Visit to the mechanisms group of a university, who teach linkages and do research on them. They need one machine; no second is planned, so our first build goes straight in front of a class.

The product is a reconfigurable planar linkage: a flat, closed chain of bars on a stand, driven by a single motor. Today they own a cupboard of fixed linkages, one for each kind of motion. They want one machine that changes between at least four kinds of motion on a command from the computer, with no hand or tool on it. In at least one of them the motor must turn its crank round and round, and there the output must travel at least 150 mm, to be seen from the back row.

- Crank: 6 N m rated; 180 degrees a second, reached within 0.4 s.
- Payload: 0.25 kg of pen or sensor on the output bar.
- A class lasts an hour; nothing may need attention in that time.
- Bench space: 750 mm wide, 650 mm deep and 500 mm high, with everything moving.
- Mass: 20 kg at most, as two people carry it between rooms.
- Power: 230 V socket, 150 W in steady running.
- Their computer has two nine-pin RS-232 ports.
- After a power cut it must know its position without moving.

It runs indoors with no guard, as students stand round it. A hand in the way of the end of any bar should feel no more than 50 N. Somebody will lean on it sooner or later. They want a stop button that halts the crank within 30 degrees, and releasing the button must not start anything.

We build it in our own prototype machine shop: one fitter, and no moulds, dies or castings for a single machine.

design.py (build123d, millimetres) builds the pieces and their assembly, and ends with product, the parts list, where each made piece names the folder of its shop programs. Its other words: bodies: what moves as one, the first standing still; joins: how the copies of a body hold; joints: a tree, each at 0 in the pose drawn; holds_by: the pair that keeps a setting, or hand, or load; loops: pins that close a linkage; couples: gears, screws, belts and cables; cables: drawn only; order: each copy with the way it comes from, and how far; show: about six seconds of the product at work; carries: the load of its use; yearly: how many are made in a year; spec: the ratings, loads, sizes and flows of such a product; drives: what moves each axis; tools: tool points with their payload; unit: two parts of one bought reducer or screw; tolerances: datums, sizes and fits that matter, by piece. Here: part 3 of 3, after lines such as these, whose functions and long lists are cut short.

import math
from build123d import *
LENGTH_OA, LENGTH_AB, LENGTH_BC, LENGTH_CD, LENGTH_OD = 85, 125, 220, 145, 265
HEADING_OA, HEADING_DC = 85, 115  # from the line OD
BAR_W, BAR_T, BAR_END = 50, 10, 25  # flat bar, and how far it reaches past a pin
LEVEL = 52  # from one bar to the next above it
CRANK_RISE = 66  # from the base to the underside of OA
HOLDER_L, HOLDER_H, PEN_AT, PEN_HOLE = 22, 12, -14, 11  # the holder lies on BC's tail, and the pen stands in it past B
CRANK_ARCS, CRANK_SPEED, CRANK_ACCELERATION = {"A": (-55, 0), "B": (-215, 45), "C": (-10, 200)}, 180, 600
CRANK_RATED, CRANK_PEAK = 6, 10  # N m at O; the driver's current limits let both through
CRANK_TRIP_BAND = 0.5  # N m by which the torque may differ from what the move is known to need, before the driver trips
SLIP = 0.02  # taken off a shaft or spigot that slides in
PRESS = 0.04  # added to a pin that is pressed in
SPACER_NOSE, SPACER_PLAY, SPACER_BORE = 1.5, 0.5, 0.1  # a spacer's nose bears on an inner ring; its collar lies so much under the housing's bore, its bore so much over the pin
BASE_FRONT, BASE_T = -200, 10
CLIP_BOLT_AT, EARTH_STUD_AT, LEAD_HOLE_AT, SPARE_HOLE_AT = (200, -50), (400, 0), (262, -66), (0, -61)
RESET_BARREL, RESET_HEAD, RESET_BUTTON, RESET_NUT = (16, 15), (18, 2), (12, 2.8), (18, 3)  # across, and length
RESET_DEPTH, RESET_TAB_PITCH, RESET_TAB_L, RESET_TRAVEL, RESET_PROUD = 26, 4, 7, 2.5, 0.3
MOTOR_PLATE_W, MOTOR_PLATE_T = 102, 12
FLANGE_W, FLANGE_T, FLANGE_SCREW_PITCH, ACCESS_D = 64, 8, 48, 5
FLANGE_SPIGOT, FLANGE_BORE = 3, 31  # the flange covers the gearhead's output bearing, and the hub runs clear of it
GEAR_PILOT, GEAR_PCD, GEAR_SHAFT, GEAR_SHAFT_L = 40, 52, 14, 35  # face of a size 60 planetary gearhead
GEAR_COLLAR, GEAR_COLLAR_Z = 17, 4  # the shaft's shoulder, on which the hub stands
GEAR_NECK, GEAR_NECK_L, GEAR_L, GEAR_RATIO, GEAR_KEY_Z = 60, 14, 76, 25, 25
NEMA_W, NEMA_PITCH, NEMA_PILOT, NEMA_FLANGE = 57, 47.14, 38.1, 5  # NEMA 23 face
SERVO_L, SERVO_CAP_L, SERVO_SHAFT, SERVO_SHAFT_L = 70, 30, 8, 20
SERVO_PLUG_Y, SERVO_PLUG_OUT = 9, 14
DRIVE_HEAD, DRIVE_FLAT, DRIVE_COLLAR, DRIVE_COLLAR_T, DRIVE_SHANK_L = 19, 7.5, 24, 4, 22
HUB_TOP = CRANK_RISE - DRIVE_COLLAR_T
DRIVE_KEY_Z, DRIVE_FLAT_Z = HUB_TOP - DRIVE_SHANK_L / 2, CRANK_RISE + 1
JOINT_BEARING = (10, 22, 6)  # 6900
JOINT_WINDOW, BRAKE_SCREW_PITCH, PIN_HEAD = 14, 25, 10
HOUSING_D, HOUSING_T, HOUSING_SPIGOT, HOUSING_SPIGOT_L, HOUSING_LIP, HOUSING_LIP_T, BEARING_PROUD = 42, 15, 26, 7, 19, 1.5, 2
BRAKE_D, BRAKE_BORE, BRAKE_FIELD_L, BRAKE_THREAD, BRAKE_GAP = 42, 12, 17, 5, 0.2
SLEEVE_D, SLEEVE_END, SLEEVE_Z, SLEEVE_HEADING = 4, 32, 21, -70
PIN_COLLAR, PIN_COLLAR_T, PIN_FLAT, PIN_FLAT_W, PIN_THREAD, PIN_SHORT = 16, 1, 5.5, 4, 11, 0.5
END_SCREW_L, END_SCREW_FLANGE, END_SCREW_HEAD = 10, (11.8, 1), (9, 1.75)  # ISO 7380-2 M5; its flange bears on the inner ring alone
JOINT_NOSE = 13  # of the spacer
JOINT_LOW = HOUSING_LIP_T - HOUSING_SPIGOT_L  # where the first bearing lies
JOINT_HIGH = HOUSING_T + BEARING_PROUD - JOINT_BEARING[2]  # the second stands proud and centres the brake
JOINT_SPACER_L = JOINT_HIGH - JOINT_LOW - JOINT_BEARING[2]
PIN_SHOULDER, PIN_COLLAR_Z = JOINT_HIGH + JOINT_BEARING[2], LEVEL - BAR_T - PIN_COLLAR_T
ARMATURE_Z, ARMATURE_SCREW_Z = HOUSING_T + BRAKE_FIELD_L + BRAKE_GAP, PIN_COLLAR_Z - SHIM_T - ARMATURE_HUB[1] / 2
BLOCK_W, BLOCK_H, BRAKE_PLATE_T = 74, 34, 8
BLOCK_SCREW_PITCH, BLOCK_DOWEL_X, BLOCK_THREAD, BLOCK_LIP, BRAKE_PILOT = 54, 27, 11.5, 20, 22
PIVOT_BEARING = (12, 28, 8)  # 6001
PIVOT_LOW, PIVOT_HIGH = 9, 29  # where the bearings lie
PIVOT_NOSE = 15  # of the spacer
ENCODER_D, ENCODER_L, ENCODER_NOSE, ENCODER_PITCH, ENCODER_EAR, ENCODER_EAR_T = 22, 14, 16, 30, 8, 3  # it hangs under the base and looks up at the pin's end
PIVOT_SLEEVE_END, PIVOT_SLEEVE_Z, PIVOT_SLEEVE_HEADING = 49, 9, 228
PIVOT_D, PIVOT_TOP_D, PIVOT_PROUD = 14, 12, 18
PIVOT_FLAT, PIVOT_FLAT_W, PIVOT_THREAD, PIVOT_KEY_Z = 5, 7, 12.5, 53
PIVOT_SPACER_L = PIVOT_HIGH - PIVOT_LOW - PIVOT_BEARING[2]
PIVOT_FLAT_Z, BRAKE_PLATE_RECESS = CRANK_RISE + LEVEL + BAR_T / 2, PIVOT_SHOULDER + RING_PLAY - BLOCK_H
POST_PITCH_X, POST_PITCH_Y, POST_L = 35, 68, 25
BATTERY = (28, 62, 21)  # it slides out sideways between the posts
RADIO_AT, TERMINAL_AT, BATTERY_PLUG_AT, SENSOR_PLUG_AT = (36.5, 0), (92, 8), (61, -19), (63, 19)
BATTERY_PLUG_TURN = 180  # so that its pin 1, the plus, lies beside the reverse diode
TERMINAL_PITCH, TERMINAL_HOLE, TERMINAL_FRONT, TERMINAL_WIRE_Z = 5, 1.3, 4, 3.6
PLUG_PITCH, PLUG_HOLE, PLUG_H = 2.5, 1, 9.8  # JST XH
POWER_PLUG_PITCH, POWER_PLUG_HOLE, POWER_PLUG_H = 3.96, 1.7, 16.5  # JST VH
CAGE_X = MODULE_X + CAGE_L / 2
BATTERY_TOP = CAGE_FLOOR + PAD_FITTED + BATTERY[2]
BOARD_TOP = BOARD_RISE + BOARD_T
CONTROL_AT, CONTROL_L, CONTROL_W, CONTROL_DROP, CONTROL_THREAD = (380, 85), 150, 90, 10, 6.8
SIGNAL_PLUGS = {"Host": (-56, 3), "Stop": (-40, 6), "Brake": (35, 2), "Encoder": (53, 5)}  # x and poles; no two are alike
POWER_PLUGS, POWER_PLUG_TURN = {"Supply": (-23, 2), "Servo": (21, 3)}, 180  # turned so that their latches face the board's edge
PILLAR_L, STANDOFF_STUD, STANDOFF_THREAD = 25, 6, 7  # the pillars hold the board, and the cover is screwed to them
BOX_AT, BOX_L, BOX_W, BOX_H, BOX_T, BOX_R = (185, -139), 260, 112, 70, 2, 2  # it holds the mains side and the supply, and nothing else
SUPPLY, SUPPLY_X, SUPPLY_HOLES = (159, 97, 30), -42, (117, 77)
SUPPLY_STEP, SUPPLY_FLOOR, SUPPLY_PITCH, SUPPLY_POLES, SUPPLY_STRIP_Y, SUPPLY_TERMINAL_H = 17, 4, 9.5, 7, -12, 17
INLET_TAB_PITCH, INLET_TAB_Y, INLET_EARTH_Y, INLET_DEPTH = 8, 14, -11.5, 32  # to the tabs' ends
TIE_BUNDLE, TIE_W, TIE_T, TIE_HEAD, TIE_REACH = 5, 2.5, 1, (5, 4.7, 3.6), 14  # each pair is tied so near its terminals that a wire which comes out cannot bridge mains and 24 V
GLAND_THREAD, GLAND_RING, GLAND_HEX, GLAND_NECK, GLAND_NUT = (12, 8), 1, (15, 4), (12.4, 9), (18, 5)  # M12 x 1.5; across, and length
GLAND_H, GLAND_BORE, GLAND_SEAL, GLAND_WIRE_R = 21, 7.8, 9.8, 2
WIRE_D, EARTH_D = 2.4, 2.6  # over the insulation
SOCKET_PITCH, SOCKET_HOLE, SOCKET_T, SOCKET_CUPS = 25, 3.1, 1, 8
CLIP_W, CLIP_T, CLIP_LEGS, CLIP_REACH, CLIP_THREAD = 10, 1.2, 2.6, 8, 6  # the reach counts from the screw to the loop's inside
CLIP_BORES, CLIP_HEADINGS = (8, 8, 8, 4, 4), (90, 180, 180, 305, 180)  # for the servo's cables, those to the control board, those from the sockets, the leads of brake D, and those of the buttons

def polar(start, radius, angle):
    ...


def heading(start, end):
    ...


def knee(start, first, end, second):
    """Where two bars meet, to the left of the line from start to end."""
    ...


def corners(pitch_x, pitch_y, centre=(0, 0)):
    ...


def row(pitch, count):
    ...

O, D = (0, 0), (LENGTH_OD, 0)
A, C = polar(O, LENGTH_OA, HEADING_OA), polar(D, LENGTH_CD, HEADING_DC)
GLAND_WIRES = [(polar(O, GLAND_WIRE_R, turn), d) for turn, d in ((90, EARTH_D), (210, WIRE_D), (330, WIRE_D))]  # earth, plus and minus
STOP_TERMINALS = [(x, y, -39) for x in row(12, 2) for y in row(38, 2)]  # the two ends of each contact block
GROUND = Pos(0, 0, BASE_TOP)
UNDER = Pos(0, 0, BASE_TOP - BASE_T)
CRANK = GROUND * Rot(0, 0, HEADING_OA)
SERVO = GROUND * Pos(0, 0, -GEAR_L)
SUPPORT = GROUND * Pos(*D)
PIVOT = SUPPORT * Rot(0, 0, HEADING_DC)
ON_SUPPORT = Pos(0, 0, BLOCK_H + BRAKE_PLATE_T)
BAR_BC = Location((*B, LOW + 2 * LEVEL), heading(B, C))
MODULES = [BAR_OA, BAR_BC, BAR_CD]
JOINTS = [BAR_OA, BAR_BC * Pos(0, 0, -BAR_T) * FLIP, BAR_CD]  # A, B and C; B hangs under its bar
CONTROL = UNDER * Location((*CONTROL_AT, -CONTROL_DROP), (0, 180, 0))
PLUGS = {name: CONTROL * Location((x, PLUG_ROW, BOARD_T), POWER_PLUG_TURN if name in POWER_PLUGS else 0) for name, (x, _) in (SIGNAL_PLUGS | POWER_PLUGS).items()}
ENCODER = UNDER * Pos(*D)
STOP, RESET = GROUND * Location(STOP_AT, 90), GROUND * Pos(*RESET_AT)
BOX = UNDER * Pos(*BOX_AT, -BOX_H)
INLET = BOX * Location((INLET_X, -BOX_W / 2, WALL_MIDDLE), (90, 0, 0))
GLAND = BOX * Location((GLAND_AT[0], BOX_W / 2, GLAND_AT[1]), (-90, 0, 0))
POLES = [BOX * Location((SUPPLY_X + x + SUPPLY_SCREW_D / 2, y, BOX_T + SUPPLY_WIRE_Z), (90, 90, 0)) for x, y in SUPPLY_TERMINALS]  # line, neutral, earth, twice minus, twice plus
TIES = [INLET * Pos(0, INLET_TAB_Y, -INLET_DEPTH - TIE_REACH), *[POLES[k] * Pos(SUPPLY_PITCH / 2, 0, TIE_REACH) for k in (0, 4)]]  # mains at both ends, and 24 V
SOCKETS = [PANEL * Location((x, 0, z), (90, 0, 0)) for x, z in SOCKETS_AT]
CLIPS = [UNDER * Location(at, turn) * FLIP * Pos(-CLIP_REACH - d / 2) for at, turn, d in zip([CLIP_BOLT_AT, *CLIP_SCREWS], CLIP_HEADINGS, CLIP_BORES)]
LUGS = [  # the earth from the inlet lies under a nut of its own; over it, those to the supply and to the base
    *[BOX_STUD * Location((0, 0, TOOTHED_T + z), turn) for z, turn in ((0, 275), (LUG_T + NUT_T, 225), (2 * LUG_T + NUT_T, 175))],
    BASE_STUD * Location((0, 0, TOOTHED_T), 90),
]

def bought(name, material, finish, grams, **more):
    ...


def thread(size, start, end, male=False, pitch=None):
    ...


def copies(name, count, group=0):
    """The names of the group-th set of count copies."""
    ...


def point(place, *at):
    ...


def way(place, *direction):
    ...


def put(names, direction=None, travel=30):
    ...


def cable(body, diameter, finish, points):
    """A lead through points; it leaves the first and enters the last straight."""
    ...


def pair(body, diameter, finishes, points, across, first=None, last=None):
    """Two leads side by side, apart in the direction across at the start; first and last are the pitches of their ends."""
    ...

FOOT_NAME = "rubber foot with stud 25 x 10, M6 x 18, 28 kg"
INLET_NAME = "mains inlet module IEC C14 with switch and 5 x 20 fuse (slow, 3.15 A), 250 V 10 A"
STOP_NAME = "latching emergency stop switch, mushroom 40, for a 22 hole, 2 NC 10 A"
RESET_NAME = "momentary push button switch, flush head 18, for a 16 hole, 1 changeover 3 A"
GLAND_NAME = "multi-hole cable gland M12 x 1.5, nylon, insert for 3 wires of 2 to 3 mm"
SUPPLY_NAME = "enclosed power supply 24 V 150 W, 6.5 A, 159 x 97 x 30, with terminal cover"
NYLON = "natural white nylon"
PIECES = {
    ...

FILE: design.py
    **{f"{name} plug": bought(f"JST VH header with keyed, latching plug, {poles} pins, 10 A", "pa66", "white plastic", round(0.7 * poles, 1)) for name, (_, poles) in POWER_PLUGS.items()},
    # The supply's maker lets a screw enter 2 mm
    "Power supply": bought(SUPPLY_NAME, "aluminium", "aluminium", 480, threads=[thread(3, (*at, 0), (*at, 3)) for at in corners(*SUPPLY_HOLES)]),
    "Terminal cover": bought(SUPPLY_NAME, "pc", "clear", 3.5),
    "Mains inlet": bought(INLET_NAME, "pa6", "black plastic", 28),
    "Mains switch rocker": bought(INLET_NAME, "pc", "red plastic", 1.5),
    "Stop button body": bought(STOP_NAME, "pa6", "yellow plastic", 14, threads=[thread(22, (0, 0, -13), (0, 0, -0.5), True, 1.5)]),
    "Stop button head": bought(STOP_NAME, "pa6", "red plastic", 14),
    "Stop button nut": bought(STOP_NAME, "pa6", "grey plastic", 4, threads=[thread(22, (0, 0, 0), (0, 0, 6), False, 1.5)]),
    "Stop button contacts": bought(STOP_NAME, "pa6", "grey plastic", 28),
    "Reset button body": bought(RESET_NAME, "stainless steel 304", "stainless steel", 13.7, threads=[thread(RESET_BARREL[0], (0, 0, 0), (0, 0, -RESET_BARREL[1]), True, 1)]),
    "Reset button head": bought(RESET_NAME, "stainless steel 304", "stainless steel", 2.3),
    "Reset button nut": bought(RESET_NAME, "nickel brass", "nickel", 2.4, threads=[thread(RESET_BARREL[0], (0, 0, 0), (0, 0, RESET_NUT[1]), False, 1)]),
    "Computer socket": bought("D-sub DE-9 panel connector for RS-232, female, solder cups", "pbt", "nickel", 6),
    "Socket post": bought("D-sub jack post, 4-40 UNC inside, stud M3 x 8", "brass, nickel plated", "nickel", 1, threads=[thread(3, (0, 0, 0), (0, 0, -8), True)]),
    "Cable gland body": bought(GLAND_NAME, "pa6", "light grey plastic", 2, threads=[thread(GLAND_THREAD[0], (0, 0, GLAND_RING), (0, 0, GLAND_RING - GLAND_THREAD[1]), True, 1.5)]),
    "Cable gland ring": bought(GLAND_NAME, "rubber", "black rubber", 0.1),
    "Cable gland seal": bought(GLAND_NAME, "rubber", "black rubber", 0.6),
    "Cable gland dome nut": bought(GLAND_NAME, "pa6", "light grey plastic", 1.3),
    "Cable gland locknut": bought(GLAND_NAME, "pa6", "light grey plastic", 1, threads=[thread(GLAND_THREAD[0], (0, 0, 0), (0, 0, GLAND_NUT[1]), False, 1.5)]),
    "Cable tie": bought("cable tie 2.5 x 100, nylon, 80 N", "pa66", NYLON, 0.3, flexible=True),
    "Lead grommet": bought("rubber grommet for an 8 mm hole, 8 x 5, 1.5 mm panel", "rubber", "black rubber", 0.5, flexible=True),
    "Earth ring terminal": bought("crimp ring terminal M5, 1.5-2.5 mm2", "copper, tinned", "tin", 0.85),
    "Toothed washer": bought("toothed lock washer DIN6798 A M5", "spring steel", "zinc steel", 0.2),
    "Wave washer": bought("wave spring washer for bearing 608, 21.6 x 17.8 x 0.3, 30 N", "spring steel", "bright steel", 0.28, flexible=True),
    "Cable clip": bought("nylon P-clip 8 mm, 10 wide, M4, black", "pa6", "black plastic", 0.75, flexible=True),
    "Lead clip": bought("nylon P-clip 4 mm, 10 wide, M4, black", "pa6", "black plastic", 0.55, flexible=True),
    "Rubber foot": bought(FOOT_NAME, "rubber", "black rubber", 4),
    "Foot stud": bought(FOOT_NAME, "zinc steel", "zinc steel", 10, threads=[thread(6, (0, 0, 0), (0, 0, 18), True)]),
    "Key": bought("parallel key DIN6885 A 5 x 5 x 16, steel C45", "steel C45", "bright steel", 2.9),
    "Cage post": bought("nylon hexagon standoff M3 x 25, tapped through, 5.5 across flats", "pa6", NYLON, 0.6, threads=[thread(3, (0, 0, 0), (0, 0, POST_L))]),
    "Cage spacer": bought("round spacer M3 x 10, bore 3.2, outside 6, nylon", "pa6", NYLON, 0.23),
    "Short spacer": bought("round spacer M3 x 3, bore 3.2, outside 6, nylon", "pa6", NYLON, 0.07),
    "Tall spacer": bought("round spacer M3 x 6, bore 3.2, outside 6, nylon", "pa6", NYLON, 0.14),
    "Board standoff": bought("brass standoff M3, 10 long with a 6 stud", "brass", "brass", 2.2, threads=[
        thread(3, (0, 0, 0), (0, 0, -STANDOFF_STUD), True), thread(3, (0, 0, CONTROL_DROP), (0, 0, CONTROL_DROP - STANDOFF_THREAD))]),
    "Cover pillar": bought(f"brass standoff M3, {PILLAR_L} long with a 6 stud", "brass", "brass", 5.5, threads=[
        thread(3, (0, 0, 0), (0, 0, -STANDOFF_STUD), True), thread(3, (0, 0, PILLAR_L), (0, 0, PILLAR_L - STANDOFF_THREAD))]),
    "Armature shim": bought("shim ring 12 x 18 x 0.5, steel, DIN 988", "mild steel", "bright steel", 0.55),
    "Penny washer": bought("large or penny washer M5, 20 x 1.2, zinc steel", "mild steel", "zinc steel", 2.75),
    "Pin end screw, thread lock": bought("flanged button head screw ISO 7380-2, M5 x 10, class 10.9", "alloy steel", "zinc steel", 2.9, threads=[thread(5, (0, 0, 0), (0, 0, -END_SCREW_L), True)]),
    "Corner screw": {"bought": "ISO10642 M5x20", "finish": "blackened steel"},
    "Crank screw, thread lock": {"bought": "ISO4762 M5x20", "finish": "zinc steel"},
    "Brake screw": {"bought": "ISO4762 M3x25", "finish": "zinc steel"},
    "Gearhead screw": {"bought": "ISO4762 M5x16", "finish": "blackened steel"},
    **{name: {"bought": standard} for name, standard in {
        "Pivot bearing outer": "BEARING 6001", "Pivot bearing inner": "BEARING 6001",
        "Joint bearing outer": "BEARING 6900", "Joint bearing inner": "BEARING 6900",
        "Dowel": "ISO2338 4x16", "Leg screw": "ISO10642 M6x25", "Inlet screw": "ISO10642 M3x10",
        "Hub clamp screw": "ISO4762 M4x12", "Servo screw": "ISO4762 M5x16", "Block screw": "ISO4762 M5x20",
        "Plate screw": "ISO7045 M4x16", "Flange screw": "ISO7045 M4x16", "Pivot brake screw": "ISO7045 M4x20", "Holder screw": "ISO7045 M4x20", "Box screw": "ISO7045 M4x10", "Panel screw": "ISO7045 M4x10",
        "Box earth stud": "ISO7045 M5x16", "Base earth stud": "ISO7045 M5x20",
        "Clip bolt": "ISO7045 M4x20", "Clip screw": "ISO7045 M4x8", "Clip washer": "ISO7089 M4", "Clip nut": "ISO4032 M4",
        "Cage floor screw": "ISO7045 M3x10", "Control board screw": "ISO7045 M3x8", "Cover screw": "ISO7045 M3x8", "Encoder screw": "ISO7045 M3x8",
        "Cage screw": "ISO7045 M3x25", "Board screw": "ISO7045 M3x16", "Supply screw": "ISO7045 M3x4",
        "Hub set screw, thread lock": "ISO4026 M4x6", "Rocker set screw, thread lock": "ISO4026 M5x20", "Armature set screw, thread lock": "ISO4026 M3x4",
        "Stud washer": "ISO7089 M5", "Cage washer": "NYLON M3", "Inlet nut": "ISO4032 M3", "Socket nut": "ISO4032 M3", "Nut": "ISO4032 M5",
    }.items()},
}

# What rides on the bar that carries a brake, and what turns with the pin; copies in one joint
WITH_FIELD = {
    "Bearing housing": 1, "Joint bearing outer": 2, "Wave washer": 1, "Brake field": 1, "Brake sleeve": 1, "Brake screw": 4,
    "Carrier plate": 1, "Cage plate": 2, "Cage spacer": 4, "Cage post": 4, "Cage washer": 8, "Cage screw": 4, "Cage floor screw": 4,
    "Battery pad": 1, "Battery": 1, "Battery strap": 1, "Short spacer": 2, "Tall spacer": 2, "Brake board": 1, "Board screw": 4, "Battery plug": 1,
    "Thermistor plug": 1, "Radio adapter": 1, "Radio headers": 1, "Radio": 1, "Radio pad": 1, "Terminal block": 1, "Terminal clamp": 2,
}
WITH_PIN = {
    "Joint pin": 1, "Joint bearing inner": 2, "Joint inner spacer": 1, "Pin end screw, thread lock": 1,
    "Brake armature": 1, "Armature shim": 1, "Armature set screw, thread lock": 1,
}
CARRIERS, PINNED = ["OA", "BC", "CD"], ["AB", "AB", "BC"]  # the bars that carry the field and the pin of A, B and C


def share(kinds, joint):
    return [name for kind, count in kinds.items() for name in copies(kind, count, joint)]


Z, MINUS_Z = [0, 0, 1], [0, 0, -1]
FRONT, BACK = [0, -1, 0], [0, 1, 0]
CONTROL_PLUGS = [f"{name} plug-1" for name in PLUGS]
CRANK_TAIL, PIVOT_TAIL = way(CRANK, -1, 0, 0), way(PIVOT, -1, 0, 0)


def radio_step(k, direction):
    return put([f"Radio headers-{k}", f"Radio adapter-{k}", f"Radio-{k}", f"Radio pad-{k}"], direction, 10)


def terminal_step(k, direction):
    return put([f"Terminal block-{k}", *copies("Terminal clamp", 2, k - 1)], direction, 10)


def leg_steps(k):
    return [
        {"group": f"leg {k}", "steps": [put(f"Leg-{k}"), put(f"Leg plate-{k}", Z), put(f"Leg screw-{k}", Z), put([f"Rubber foot-{k}", f"Foot stud-{k}"], MINUS_Z)]},
        put(f"@leg {k}", MINUS_Z),
        put(copies("Corner screw", 3, k - 1), Z),
    ]


def bar_steps(j):
    """Board, battery cage, bearings and the brake's field on the bar that carries joint j."""
    k, out, back = j + 1, way(JOINTS[j], 0, 0, 1), way(JOINTS[j], 0, 0, -1)
    first, second = [[f"Joint bearing outer-{n}", f"Joint bearing inner-{n}"] for n in (2 * k - 1, 2 * k)]
    roof, floor = copies("Cage plate", 2, j)
    return [
        put(f"Carrier plate-{k}", Z, 50), put(copies("Short spacer", 2, j) + copies("Tall spacer", 2, j), Z),
        {"group": f"board {k}", "steps": [put(f"Brake board-{k}"), radio_step(k, Z), terminal_step(k, Z), put([f"Battery plug-{k}", f"Thermistor plug-{k}"], Z, 10)]},
        put(f"@board {k}", Z, 50), put(copies("Board screw", 4, j), Z),
        put(copies("Cage washer", 4, 2 * j), Z), put(copies("Cage screw", 4, j), Z), put(copies("Cage spacer", 4, j), MINUS_Z),
        put(roof, MINUS_Z, 50), put(copies("Cage post", 4, j), MINUS_Z),
        {"group": f"cage floor {k}", "steps": [put(floor), put(f"Battery pad-{k}", Z, 10), put(f"Battery-{k}", Z), {"put": [f"Battery strap-{k}"], "in_place": "tied"}]},
        put(f"@cage floor {k}", MINUS_Z), put(copies("Cage washer", 4, 2 * j + 1), MINUS_Z), put(copies("Cage floor screw", 4, j), MINUS_Z),
        put(f"Bearing housing-{k}", out, 45), put(first, out, 45), put(f"Joint inner spacer-{k}", out, 45), put(second, out), put(f"Wave washer-{k}", out),
        put([f"Brake field-{k}", f"Brake sleeve-{k}"], out), put(copies("Brake screw", 4, j), back, 40),
    ]


def pin_steps(j):
    """The armature is seated on its shim and locked on the flat in the open; then the pin is pressed into its bar."""
    k, tip = j + 1, way(JOINTS[j], 0, 0, -1)
    steps = [put(f"Joint pin-{k}"), put(f"Armature shim-{k}", tip, 50), put(f"Brake armature-{k}", tip, 50), put(f"Armature set screw, thread lock-{k}", way(JOINTS[j], 0, 1, 0))]
    return [{"group": f"pin {k}", "steps": steps}, put(f"@pin {k}", tip)]


def closing_step(j):
    """The end screw of a pin, tightened to 2.5 N m; it clamps the inner rings and their spacer, and no ball carries its force."""
    return put(f"Pin end screw, thread lock-{j + 1}", way(JOINTS[j], 0, 0, -1))


ORDER = [
    put("Base plate-1"),
    put(copies("Dowel", 4), Z),
    *[step for k in range(1, 5) for step in leg_steps(k)],
    {"group": "support", "steps": [
        put("Support block-1"),
        put(["Pivot bearing outer-1", "Pivot bearing inner-1"], Z, 40), put("Pivot inner spacer-1", Z, 40),
        put(["Pivot bearing outer-2", "Pivot bearing inner-2"], Z), put("Brake plate-1", Z),
        {"group": "pivot pin", "steps": [put("Pivot pin-1"), put("Key-3", PIVOT_TAIL, 10)]},
        put("@pivot pin", Z, 50), put("Pivot end cap-1", MINUS_Z), put("Magnet screw, thread lock-1", MINUS_Z),
        put(["Pivot brake stator-1", "Pivot brake rotor-1", "Pivot brake sleeve-1"], Z, 115), put(copies("Pivot brake screw", 4), Z, 45),
    ]},
    put("@support", Z), put(copies("Block screw", 4), MINUS_Z), put("Rocker encoder-1", MINUS_Z), put(copies("Encoder screw", 2), MINUS_Z),

    {"group": "drive", "steps": [
        put("Motor plate-1"),
        put(["Gearhead housing-1", "Gearhead output-1", "Gearhead input-1"], MINUS_Z, 45), put(copies("Gearhead screw", 4), Z),
        put(["Servo stator-1", "Servo rotor-1", "Servo encoder and driver-1"], MINUS_Z), put(copies("Servo screw", 4), MINUS_Z, 120), put("Hub clamp screw-1", FRONT, 45),
        put("Key-1", CRANK_TAIL, 10), put("Bearing flange-1", Z, 40), put(copies("Flange screw", 4), Z),
        put("Drive hub-1", Z, 40), put("Hub set screw, thread lock-1", CRANK_TAIL),
        {"group": "drive pin", "steps": [put("Drive pin-1"), put("Key-2", CRANK_TAIL, 10)]},
        put("@drive pin", Z), put("Hub set screw, thread lock-2", CRANK_TAIL),
    ]},
    {"put": ["@drive"], "path": [[0, 0, 8], [-130, 0, 0]]}, put(copies("Plate screw", 8), Z),
    put(copies("Board standoff", 5), MINUS_Z),
    {"group": "controller", "steps": [put("Control board-1"), radio_step(4, MINUS_Z), put(CONTROL_PLUGS, MINUS_Z, 10)]},
    put("@controller", MINUS_Z), put([*copies("Cover pillar", 4), "Control board screw-1"], MINUS_Z),
    put(["Stop button body-1", "Stop button head-1"], Z), put("Stop button nut-1", MINUS_Z), put("Stop button contacts-1", MINUS_Z),
    put(["Reset button body-1", "Reset button head-1"], Z, 40), put("Reset button nut-1", MINUS_Z, 40),
    {"group": "sockets", "steps": [put("Socket panel-1"), put(copies("Computer socket", 2), FRONT), put(copies("Socket post", 4), FRONT), put(copies("Socket nut", 4), BACK)]},
    put("@sockets", MINUS_Z), put(copies("Panel screw", 2), MINUS_Z, 70),
    put(["Lead grommet-1", "Penny washer-1", "Stud washer-1"], Z), put(["Clip bolt-1", "Base earth stud-1"], Z),
    *[put(name, MINUS_Z) for name in ("Toothed washer-3", "Earth ring terminal-4", "Nut-3")],
    put(copies("Cable clip", 3) + copies("Lead clip", 2), MINUS_Z), put(copies("Clip washer", 5), MINUS_Z), put(["Clip nut-1", *copies("Clip screw", 4)], MINUS_Z),
    {"group": "box", "steps": [
        put("Supply box-1"), put("Power supply-1", Z, 80), put(copies("Supply screw", 4), MINUS_Z), put("Terminal cover-1", Z, 80),
        put("Box earth stud-1", MINUS_Z),
        *[put(name, Z, 80) for name in ("Toothed washer-1", "Earth ring terminal-1", "Nut-1", "Earth ring terminal-2", "Earth ring terminal-3", "Toothed washer-2", "Nut-2")],
        put(["Mains inlet-1", "Mains switch rocker-1"], FRONT, 40), put(copies("Inlet screw", 2), FRONT), put(copies("Inlet nut", 2), BACK, 40),
        put([f"Cable gland {part}-1" for part in ("body", "ring", "seal", "dome nut")], BACK), put("Cable gland locknut-1", FRONT, 15),
        {"put": copies("Cable tie", 3), "in_place": "tied"},
    ]},
    put("@box", MINUS_Z), put(copies("Box screw", 4), MINUS_Z, 90),
    put("Control cover-1", MINUS_Z, 45), put(copies("Cover screw", 4), MINUS_Z),
    {"group": "linkage", "steps": [
        put("Link OA-1"), *bar_steps(0),
        {"group": "bar AB", "steps": [put("Link AB-1"), *pin_steps(0), *pin_steps(1)]},
        put("@bar AB", Z, 60), closing_step(0),
        {"group": "bar BC", "steps": [put("Link BC-1"), *pin_steps(2), *bar_steps(1)]},
        put("@bar BC", Z, 60), closing_step(1),
        put("Pen holder-1", Z), put(copies("Holder screw", 2), Z),
        {"group": "bar CD", "steps": [put("Link CD-1"), *bar_steps(2)]},
        put("@bar CD", MINUS_Z, 60), closing_step(2),
    ]},
    put("@linkage", Z, 40), put("Crank screw, thread lock-1", CRANK_TAIL), put("Rocker set screw, thread lock-1", PIVOT_TAIL),
]

WHITE, RED_BLACK, EARTH = ["white plastic"] * 2, ["#a01828 plastic", "black plastic"], "green plastic"


def module_cables(j):
    """Brake, battery and thermistor leads; all stay on the bar that carries the board."""
    body, module, on = CARRIERS[j], MODULES[j], lambda points: [point(MODULES[j], *p) for p in points]
    start = [point(JOINTS[j], *polar(O, r, SLEEVE_HEADING), SLEEVE_Z) for r in (SLEEVE_END, SLEEVE_END + 3)]
    under = [(16, -46, 14), (17, -50, 0), (17, -43, -13), (17, -24, -17), (17, 24, -17), (24, 44, -13), (42, 51, 0)]
    over = [(17, 46, -22), (26, 52, -4), (44, 52, 11)]
    x, y, z = TERMINAL_AT[0], TERMINAL_AT[1], BOARD_TOP + TERMINAL_WIRE_Z
    finish = [(68, 48, 14), (96, 37, 15), (x + 18, y + 12, z + 1), (x + 8, y, z), (x + 1, y, z)]
    leads = pair(body, 1.6, WHITE, start + on((over if body == "BC" else under) + finish), way(module, 1, 0, 0), last=TERMINAL_PITCH)
    middle, top = BATTERY_TOP - BATTERY[2] / 2, BOARD_TOP + PLUG_H
    for plug, poles, hand in ((Location(BATTERY_PLUG_AT, BATTERY_PLUG_TURN), 2, -1), (Location(SENSOR_PLUG_AT), 3, 1)):
        x, y, _ = point(plug, row(PLUG_PITCH, poles)[0] + PLUG_PITCH / 2, 0, 0)  # red goes to pin 1, black to pin 2
        loop = [(CAGE_X + 6, BATTERY[1] / 2, middle), (CAGE_X + 6, 38, middle), (62, 48, -20), (75, 49, -6), (74, 45, 12), (x + 4, 34, top + 6), (x, 25, top + 9)]
        leads += pair(body, 1.4, RED_BLACK, on([(u, hand * v, w) for u, v, w in loop] + [(x, y, top + 2), (x, y, top)]), way(module * plug, 1, 0, 0), last=PLUG_PITCH)
    return leads


def into(name, pin=None):
    """The last stretch to a plug of the control board: of a wire to one pin, or of a cable to them all."""
    pitch, high, poles = (POWER_PLUG_PITCH, POWER_PLUG_H, POWER_PLUGS[name][1]) if name in POWER_PLUGS else (PLUG_PITCH, PLUG_H, SIGNAL_PLUGS[name][1])
    top = Pos(*point(PLUGS[name], row(pitch, poles)[pin - 1] if pin else 0, 0, high))
    return [point(top, *way(CONTROL, 0, y, z)) for y, z in ((-34, 13), (-16, 18), (-4.7, 13.3), (0, 2), (0, 0))]


def base_cables():
    box, lug = lambda *p: point(BOX, *p), lambda k: [point(LUGS[k], x, 0, 2.45) for x in (17.8, 22)]
    pole = lambda k, x=0: [point(POLES[k], x, 0, z) for z in (0, 2)]
    tab = lambda y: [point(INLET, 0, y, -INLET_DEPTH - z) for z in (0, 2)]
    tie = lambda k, x=0: [point(TIES[k], x, 0, z) for z in row(TIE_W, 2)]
    gland = lambda k: [point(GLAND, *GLAND_WIRES[k][0], z) for z in (-GLAND_THREAD[1], -BOX_T, GLAND_H - 3, GLAND_H + 2)]
    clip = lambda k, x, z: [point(CLIPS[k], -x, y, CLIP_T + CLIP_BORES[k] / 2 + z) for y in row(CLIP_W, 2)]
    cups = lambda k: [point(SOCKETS[k], 0, 0, -SOCKET_CUPS - z) for z in (0, 5)]
    plug = lambda y, u=0, v=0: [point(SERVO, NEMA_W / 2 + SERVO_PLUG_OUT + x, y + u, v - SERVO_L - SERVO_CAP_L / 2) for x in (8, 0)]
    under = lambda x, y, z: point(UNDER, x, y, z)
    sleeve = [point(SUPPORT * ON_SUPPORT, *polar(O, r, PIVOT_SLEEVE_HEADING), PIVOT_SLEEVE_Z) for r in (PIVOT_SLEEVE_END, PIVOT_SLEEVE_END + 2)]
    drop = [point(GROUND, 228, -48, 46), point(GROUND, 238, -58, 28), point(GROUND, 254, -64, 15), point(GROUND, *LEAD_HOLE_AT, 3), point(GROUND, *LEAD_HOLE_AT, -4)]
    stop = lambda x, y, z: [point(STOP, x, math.copysign(abs(y) + out, y), z) for out in (-2, 2)] + [point(STOP, x + 16, 1.7 * y, z + 4 + x / 3)]
    reset = lambda x: [point(RESET, x, y, -RESET_DEPTH - RESET_TAB_L - z) for y, z in ((0, 0), (0, 2), (9, 11), (24, 6))]
    button_wires = [(reset(RESET_TAB_PITCH), 30), (reset(0), 330), *[(stop(*STOP_TERMINALS[k]), turn) for k, turn in ((0, 90), (2, 270), (1, 150), (3, 210))]]  # by pin, each with its place in the clip
    servo_wires = [(WIRE_D, RED_BLACK[0], 1.3, -1.2), (WIRE_D, RED_BLACK[1], -1.3, -1.2), (1.6, "orange plastic", 0, -3)]  # by pin: power, ground and logic, each with its place in the bundle
    mains = tab(INLET_TAB_Y) + tie(0)[::-1] + [box(93, 0, 49), box(84, 4, 48), box(75, 0, 45), box(70, -14, 37), box(62, -31, 25)] + tie(1)[::-1] + pole(0, SUPPLY_PITCH / 2)[::-1]
    return [
        *pair("frame", WIRE_D, ["brown plastic", "blue plastic"], mains, [1, 0, 0], first=INLET_TAB_PITCH, last=SUPPLY_PITCH),
        cable("frame", EARTH_D, EARTH, tab(INLET_EARTH_Y) + lug(0)[::-1]),
        cable("frame", EARTH_D, EARTH, lug(1) + [box(64, -8, 14), box(48, -20.5, 20)] + pole(2)[::-1]),
        cable("frame", EARTH_D, EARTH, lug(2) + gland(0) + [under(262, -45, -49), under(330, -58, -42), under(385, -50, -22)] + lug(3)[::-1]),
        cable("frame", WIRE_D, RED_BLACK[1], pole(4) + tie(2, -1.3) + [box(61.5, 15, 22)] + gland(2) + [under(262, -47, -45), under(322, -56, -31), under(356, -50, -13)] + clip(1, -2.2, 1.2) + into("Supply", 1)),
        cable("frame", WIRE_D, RED_BLACK[0], pole(5) + tie(2, 1.3) + [box(58.5, 16, 22)] + gland(1) + [under(262, -44, -42), under(322, -58, -27), under(358, -51, -9)] + clip(1, -1.4, -2) + into("Supply", 2)),
        cable("frame", 3.5, "grey plastic", cups(1) + clip(2, 2.1, 0) + [under(367, -84, -6)] + clip(1, 2, 0) + [under(383, -14, -8), under(402, -11, -12), under(428, -3, -18)] + into("Host")),
        cable("frame", 4, "grey plastic", cups(0) + clip(2, -1.8, 0) + [under(352, -94, -9), under(326, -73, -14), under(246, -66, -16)]
              + clip(0, 0, 1.9)[::-1] + [under(160, -58, -16), under(122, -44, -36), under(92, -10, -90), under(74, SERVO_PLUG_Y, -140)] + plug(SERVO_PLUG_Y)),
        *[cable("frame", d, finish, into("Servo", pin)[::-1] + [under(326 - u, -22 + u, -22 - v), under(262, -48 + u, -16 - v)] + clip(0, -u, v)[::-1]
                + [under(122 + v, -56 + u, -26 - v), under(94 + 1.5 * v, -26 + u, -92), under(74 + v, u - SERVO_PLUG_Y, -142 - v)] + plug(-SERVO_PLUG_Y, u, -v)) for pin, (d, finish, u, v) in enumerate(servo_wires, 1)],
        *[cable("frame", 1.3, "yellow plastic", start + clip(4, *polar(O, 1.3, turn)) + into("Stop", pin)) for pin, (start, turn) in enumerate(button_wires, 1)],
        cable("frame", 3, "black plastic", [point(ENCODER, ENCODER_D / 2 + x, 0, -ENCODER_L / 2 - 2) for x in (0, 10)] + [under(312, -1, -18)] + into("Encoder")),
        *pair("frame", 1.9, WHITE, sleeve + drop + [under(267, -62.5, -3)] + clip(3, 0, 0)[::-1] + [under(318, -26, -9), under(339, -5, -20)] + into("Brake"), [1, -1, 0], last=PLUG_PITCH),
    ]


def limits(*features, **more):
    return {"general": "ISO 2768-mK", **more, "features": list(features)}


def fit(diameter, z, size, ra=1.6):
    """A round face about the z axis, with its ISO fit on the size as drawn."""
    return {"at": [0, diameter / 2, z], "size": size, "ra": ra}


def level(diameter, z, band):
    """A shoulder that lies within a band of its place."""
    return {"at": [0, diameter / 2, z], "place": band}


def bar_limits(length, seat_z):
    """Both bores are H7; the second lies within 0.05 of its place."""
    return {"general": "ISO 2768-mK", "datums": [[length / 2, 0, 0], [0, 0, seat_z]],
            "features": [{"at": [0, 0, seat_z], "size": "H7", "ra": 1.6}, {"at": [length, 0, -BAR_T / 2], "size": "H7", "position": 0.1, "ra": 1.6}]}


def b_locked(swing, phase):
    turn = round(swing * math.sin(math.pi * phase) ** 2, 1)
    c = knee(polar(O, LENGTH_OA, HEADING_OA + turn), math.dist(A, C), D, LENGTH_CD)
    return {"O": turn, "D": round(heading(D, c) - HEADING_DC, 2)}


product = {
    "name": "Reconfigurable planar five-bar linkage robot with joint brakes",
    "yearly": 1,
    "pieces": PIECES,
    "bodies": {
        "frame": ["Base plate-1"],
        "rotor": ["Servo rotor-1", "Gearhead input-1", "Hub clamp screw-1"],
        "OA": ["Link OA-1", "Gearhead output-1", "Drive hub-1", "Drive pin-1", "Key-1", "Key-2", *copies("Hub set screw, thread lock", 2), "Crank screw, thread lock-1", *share(WITH_FIELD, 0)],
        "AB": ["Link AB-1", *share(WITH_PIN, 0), *share(WITH_PIN, 1)],
        "BC": ["Link BC-1", "Pen holder-1", *copies("Holder screw", 2), *share(WITH_FIELD, 1), *share(WITH_PIN, 2)],
        "CD": ["Link CD-1", "Pivot pin-1", *copies("Pivot bearing inner", 2), "Pivot inner spacer-1", "Pivot end cap-1", "Magnet screw, thread lock-1", "Key-3", "Pivot brake rotor-1", "Rocker set screw, thread lock-1",
               *share(WITH_FIELD, 2)],
    },
    "joins": [
        *[[dowel, "Base plate-1", "press"] for dowel in copies("Dowel", 4)],
        ["Servo rotor-1", "Gearhead input-1", "clamp"],
        *[[f"Joint pin-{j + 1}", f"Link {PINNED[j]}-1", "press"] for j in range(3)],
        *[[f"Battery pad-{k}", f"Cage plate-{2 * k}", "glue"] for k in (1, 2, 3)],  # by its adhesive back
        *[[f"Battery strap-{k}", part, "tie"] for k in (1, 2, 3) for part in (f"Battery-{k}", f"Cage plate-{2 * k}")],  # it closes on itself by hook and loop
        *[[part, f"Brake board-{j + 1}", "solder"] for j in range(3) for part in share({"Radio headers": 1, "Terminal clamp": 2, "Battery plug": 1, "Thermistor plug": 1}, j)],
        *[[part, "Control board-1", "solder"] for part in ["Radio headers-4", *CONTROL_PLUGS]],
    ],
    # No joint has a stop, and the two links of each pass all round; in use the loop limits them, and the controller keeps O to the arc of the joint that is locked
    # One brake holds while O turns: those at A, B and C while they are fed, that at D while it is not
    "joints": [
        {"name": "O", "type": "hinge", "on": "frame", "moves": "OA", "at": point(GROUND), "axis": Z},
        {"name": "A", "type": "hinge", "on": "OA", "moves": "AB", "at": point(JOINTS[0]), "axis": Z, "holds_by": ["Brake field-1", "Brake armature-1"]},
        {"name": "D", "type": "hinge", "on": "frame", "moves": "CD", "at": point(SUPPORT, 0, 0, PIVOT_HIGH), "axis": Z, "holds_by": ["Pivot brake stator-1", "Pivot brake rotor-1"]},
        {"name": "C", "type": "hinge", "on": "CD", "moves": "BC", "at": point(JOINTS[2]), "axis": Z, "holds_by": ["Brake field-3", "Brake armature-3"]},
        {"name": "servo rotor", "type": "hinge", "on": "frame", "moves": "rotor", "at": point(SERVO), "axis": Z},
    ],
    "loops": [{"between": ["AB", "BC"], "at": point(JOINTS[1]), "axis": Z}],  # joint B, which Brake field-2 and Brake armature-2 hold
    "couples": [{"follows": "servo rotor", "drive": "O", "ratio": GEAR_RATIO, "between": ["Gearhead input-1", "Gearhead output-1"], "unit": True}],
    # The hardest start (A locked, with the payload) asks 1.7 N m for inertia and up to 2.5 for a cold gearhead's drag: 4.2 of the 6 N m rated.
    # A locked joint then carries 1.1 N m at most; its brake holds 2 N m, and 1.6 on a run-down battery.
    # The bars are unguarded, so the driver is given the torque that each move needs (the configuration's inertia, and the drag, which it measures in a slow move
    #   after each reset and follows as the gearhead warms), and trips when the torque leaves the band round it: 6 N at A do that.
    # Near the rocker's reversal the locked brake slips first, at 22 N on C at most; the computer then sees D stray a degree from where O should have put it, and stops the servo.
    "drives": [{"joint": "O", "by": ["Servo stator-1", "Servo rotor-1"], "rated": CRANK_RATED, "peak": CRANK_PEAK, "speed": CRANK_SPEED, "brake": False,
                "acceleration": CRANK_ACCELERATION, "trip_band_round_expected_torque": CRANK_TRIP_BAND, "arc_when_locked": CRANK_ARCS}],
    "tools": [{"on": "Link BC-1", "at": point(BAR_BC, PEN_AT, 0, 0), "payload_kg": 0.25}],
    "carries": [{"on": ["Link BC-1"], "newtons": 2.5}],
    # 230 V, 1.7 A: inlet with its 3.15 A fuse and switch -> insulated receptacles -> supply's covered terminals (brown and blue, tied to each other at both ends);
    #   earth -> box stud, and from there to the supply and the base stud (green). No data line enters the box.
    # 24 V, 6.5 A: supply -> tie -> gland -> supply plug (1 ground, 2 plus) and 8 A fuse on the control board (black, red; 1.5 mm2); in the box the pair keeps to the back, the mains to the front.
    #   Servo with its own driver, 3.8 A rated and 6.3 A at peak: relays K1 and K2 in series -> servo plug (1 power, 2 ground, 3 logic) -> red and black wires. K2 closes first, and the driver's bus is
    #     charged through 47 ohm before K1 closes; the microcontroller tries each relay alone for a welded contact. Data: lower computer socket -> grey cable, RS-232.
    #   Brake D, 0.42 A: MOSFET on the control board, fed behind the relays -> brake plug -> white pair through the base.
    #   Stop button (yellow wires; stop plug 3 to 5 and 4 to 6): each of its NC contacts feeds the coil of one relay, through a pole of the holding relay K3. It cuts the servo's power
    #     and lets brake D close, and K2 falls back onto 10 ohm, which brakes the motor: from full speed the crank stops within about 15 degrees.
    #   Reset button (stop plug 1 to 2): K3 holds itself, and drops when either stop contact opens or the supply fails. Twisting the mushroom out powers nothing; only the reset picks K3 up.
    #     The microcontroller reads both stop contacts and K3, and switches K1 and K2 off at a stop; after a reset it charges the bus anew, when the computer asks.
    #   Ahead of the relays, behind a 0.75 A fuse: relay coils, and the servo's logic and encoder, 0.1 A (orange wire), so that O is known after a stop.
    #   5 V and 3.3 V, 0.15 A: microcontroller, radio, and the absolute encoder at D (black cable, encoder plug). O and D give the whole pose at power-up, without a homing move.
    #     Upper computer socket -> grey cable -> host plug, RS-232 both ways: brake commands in; D, the state of stop and reset, and each brake's answer and battery out.
    # 11.1 V, 0.7 A, three times: battery -> keyed plug (1 plus, red; 2 ground, black) -> diode and 1.1 A fuse on its brake board; it is charged off the robot.
    #   Brakes A, B and C, 0.6 A at 10.6 V: MOSFET, switched by the radio -> terminal block -> white pair.
    #   3.3 V, 0.05 A: radio, which also reads the battery's voltage and its thermistor (second red and black pair; thermistor plug 1 signal, 2 ground, 3 empty).
    "cables": [*module_cables(0), *module_cables(1), *module_cables(2), *base_cables()],
    "order": ORDER,
    "show": [
        {"move": {"O": -30, "A": 0}, "seconds": 1},  # configuration 1: A locked
        {"move": {"O": 0, "A": 0}, "seconds": 1},
        *[{"move": b_locked(-70, k / 12), "seconds": 0.14, "steady": True} for k in range(1, 13)],
        {"move": {"O": 80, "C": 0}, "seconds": 0.9},  # configuration 3: C locked
        {"move": {"O": 0, "C": 0}, "seconds": 0.9},
        {"move": {"O": 360, "D": 0}, "seconds": 3},  # configuration 4: D locked
    ],
    "tolerances": {
        "Link OA": bar_limits(LENGTH_OA, -HOUSING_SPIGOT_L / 2),
        "Link AB": bar_limits(LENGTH_AB, -BAR_T / 2),
        "Link BC": bar_limits(LENGTH_BC, HOUSING_SPIGOT_L / 2 - BAR_T),
        "Link CD": bar_limits(LENGTH_CD, -HOUSING_SPIGOT_L / 2),
        "Base plate": limits({"at": [*D, -BASE_T / 2], "size": "H10"}),
        "Motor plate": limits(fit(0, -MOTOR_PLATE_T / 2, "H7")),
        "Bearing flange": limits(fit(GEAR_PILOT - SLIP, -FLANGE_T - FLANGE_SPIGOT / 2, "h7")),
        "Drive hub": limits(fit(GEAR_SHAFT, (GEAR_COLLAR_Z + HUB_TOP) / 2, "H7")),
        "Drive pin": limits(fit(GEAR_SHAFT - SLIP, DRIVE_KEY_Z, "h7"), fit(DRIVE_HEAD - SLIP, CRANK_RISE + BAR_T / 2, "h7")),
        "Bearing housing": limits(fit(0, HOUSING_T / 2, "H7", 0.8), fit(HOUSING_SPIGOT - SLIP, -HOUSING_SPIGOT_L / 2, "h7"), level(HOUSING_LIP + 1, JOINT_LOW, 0.03),
                                  datums=[[0, HOUSING_D / 2 - 2, HOUSING_T], [0, 0, HOUSING_T / 2]]),
        "Joint pin": limits(fit(JOINT_BEARING[0], JOINT_HIGH, "h6", 0.8), fit(BRAKE_BORE - SLIP, ARMATURE_Z, "h7"), fit(PIN_HEAD + PRESS, LEVEL - BAR_T / 2, "js6", 0.8),
                            level(PIN_COLLAR - 2, PIN_COLLAR_Z, 0.03), datums=[[0, BRAKE_BORE / 2 - 0.5, PIN_SHOULDER], [0, JOINT_BEARING[0] / 2, JOINT_HIGH]]),
        "Joint inner spacer": limits(level(JOINT_NOSE - 1, JOINT_SPACER_L, 0.03), fit(JOINT_BEARING[0] + SPACER_BORE, JOINT_SPACER_L / 2, "H8"), datums=[[0, JOINT_NOSE / 2 - 0.5, 0]]),
        "Support block": limits(fit(0, -BLOCK_H / 2, "H7", 0.8), level(BLOCK_LIP + 2, PIVOT_LOW - BLOCK_H, 0.05), datums=[[BLOCK_W / 3, BLOCK_W / 6, 0], [0, 0, -BLOCK_H / 2]]),
        "Brake plate": limits(fit(PIVOT_BEARING[1], BRAKE_PLATE_RECESS / 2, "H7"), fit(BRAKE_PILOT, BRAKE_PLATE_T - 2, "H7"), level(BRAKE_PILOT + 1, BRAKE_PLATE_RECESS, 0.05),
                              datums=[[BLOCK_W / 3, BLOCK_W / 6, 0]]),
        "Pivot pin": limits(fit(PIVOT_BEARING[0], PIVOT_HIGH, "h6", 0.8), fit(PIVOT_D - SLIP, PIVOT_KEY_Z, "h7"), fit(PIVOT_TOP_D - SLIP, PIVOT_FLAT_Z, "h7")),
        "Pivot inner spacer": limits(level(PIVOT_NOSE - 1, PIVOT_SPACER_L, 0.03), fit(PIVOT_BEARING[0] + SPACER_BORE, PIVOT_SPACER_L / 2, "H8"), datums=[[0, PIVOT_NOSE / 2 - 0.5, 0]]),
    },
    "spec": {
        "grams": 18000,
        "volts": 230,
        "watts": 150,
        "loads": [{"joint": "O", "newton_metres": CRANK_RATED}],
    },
}
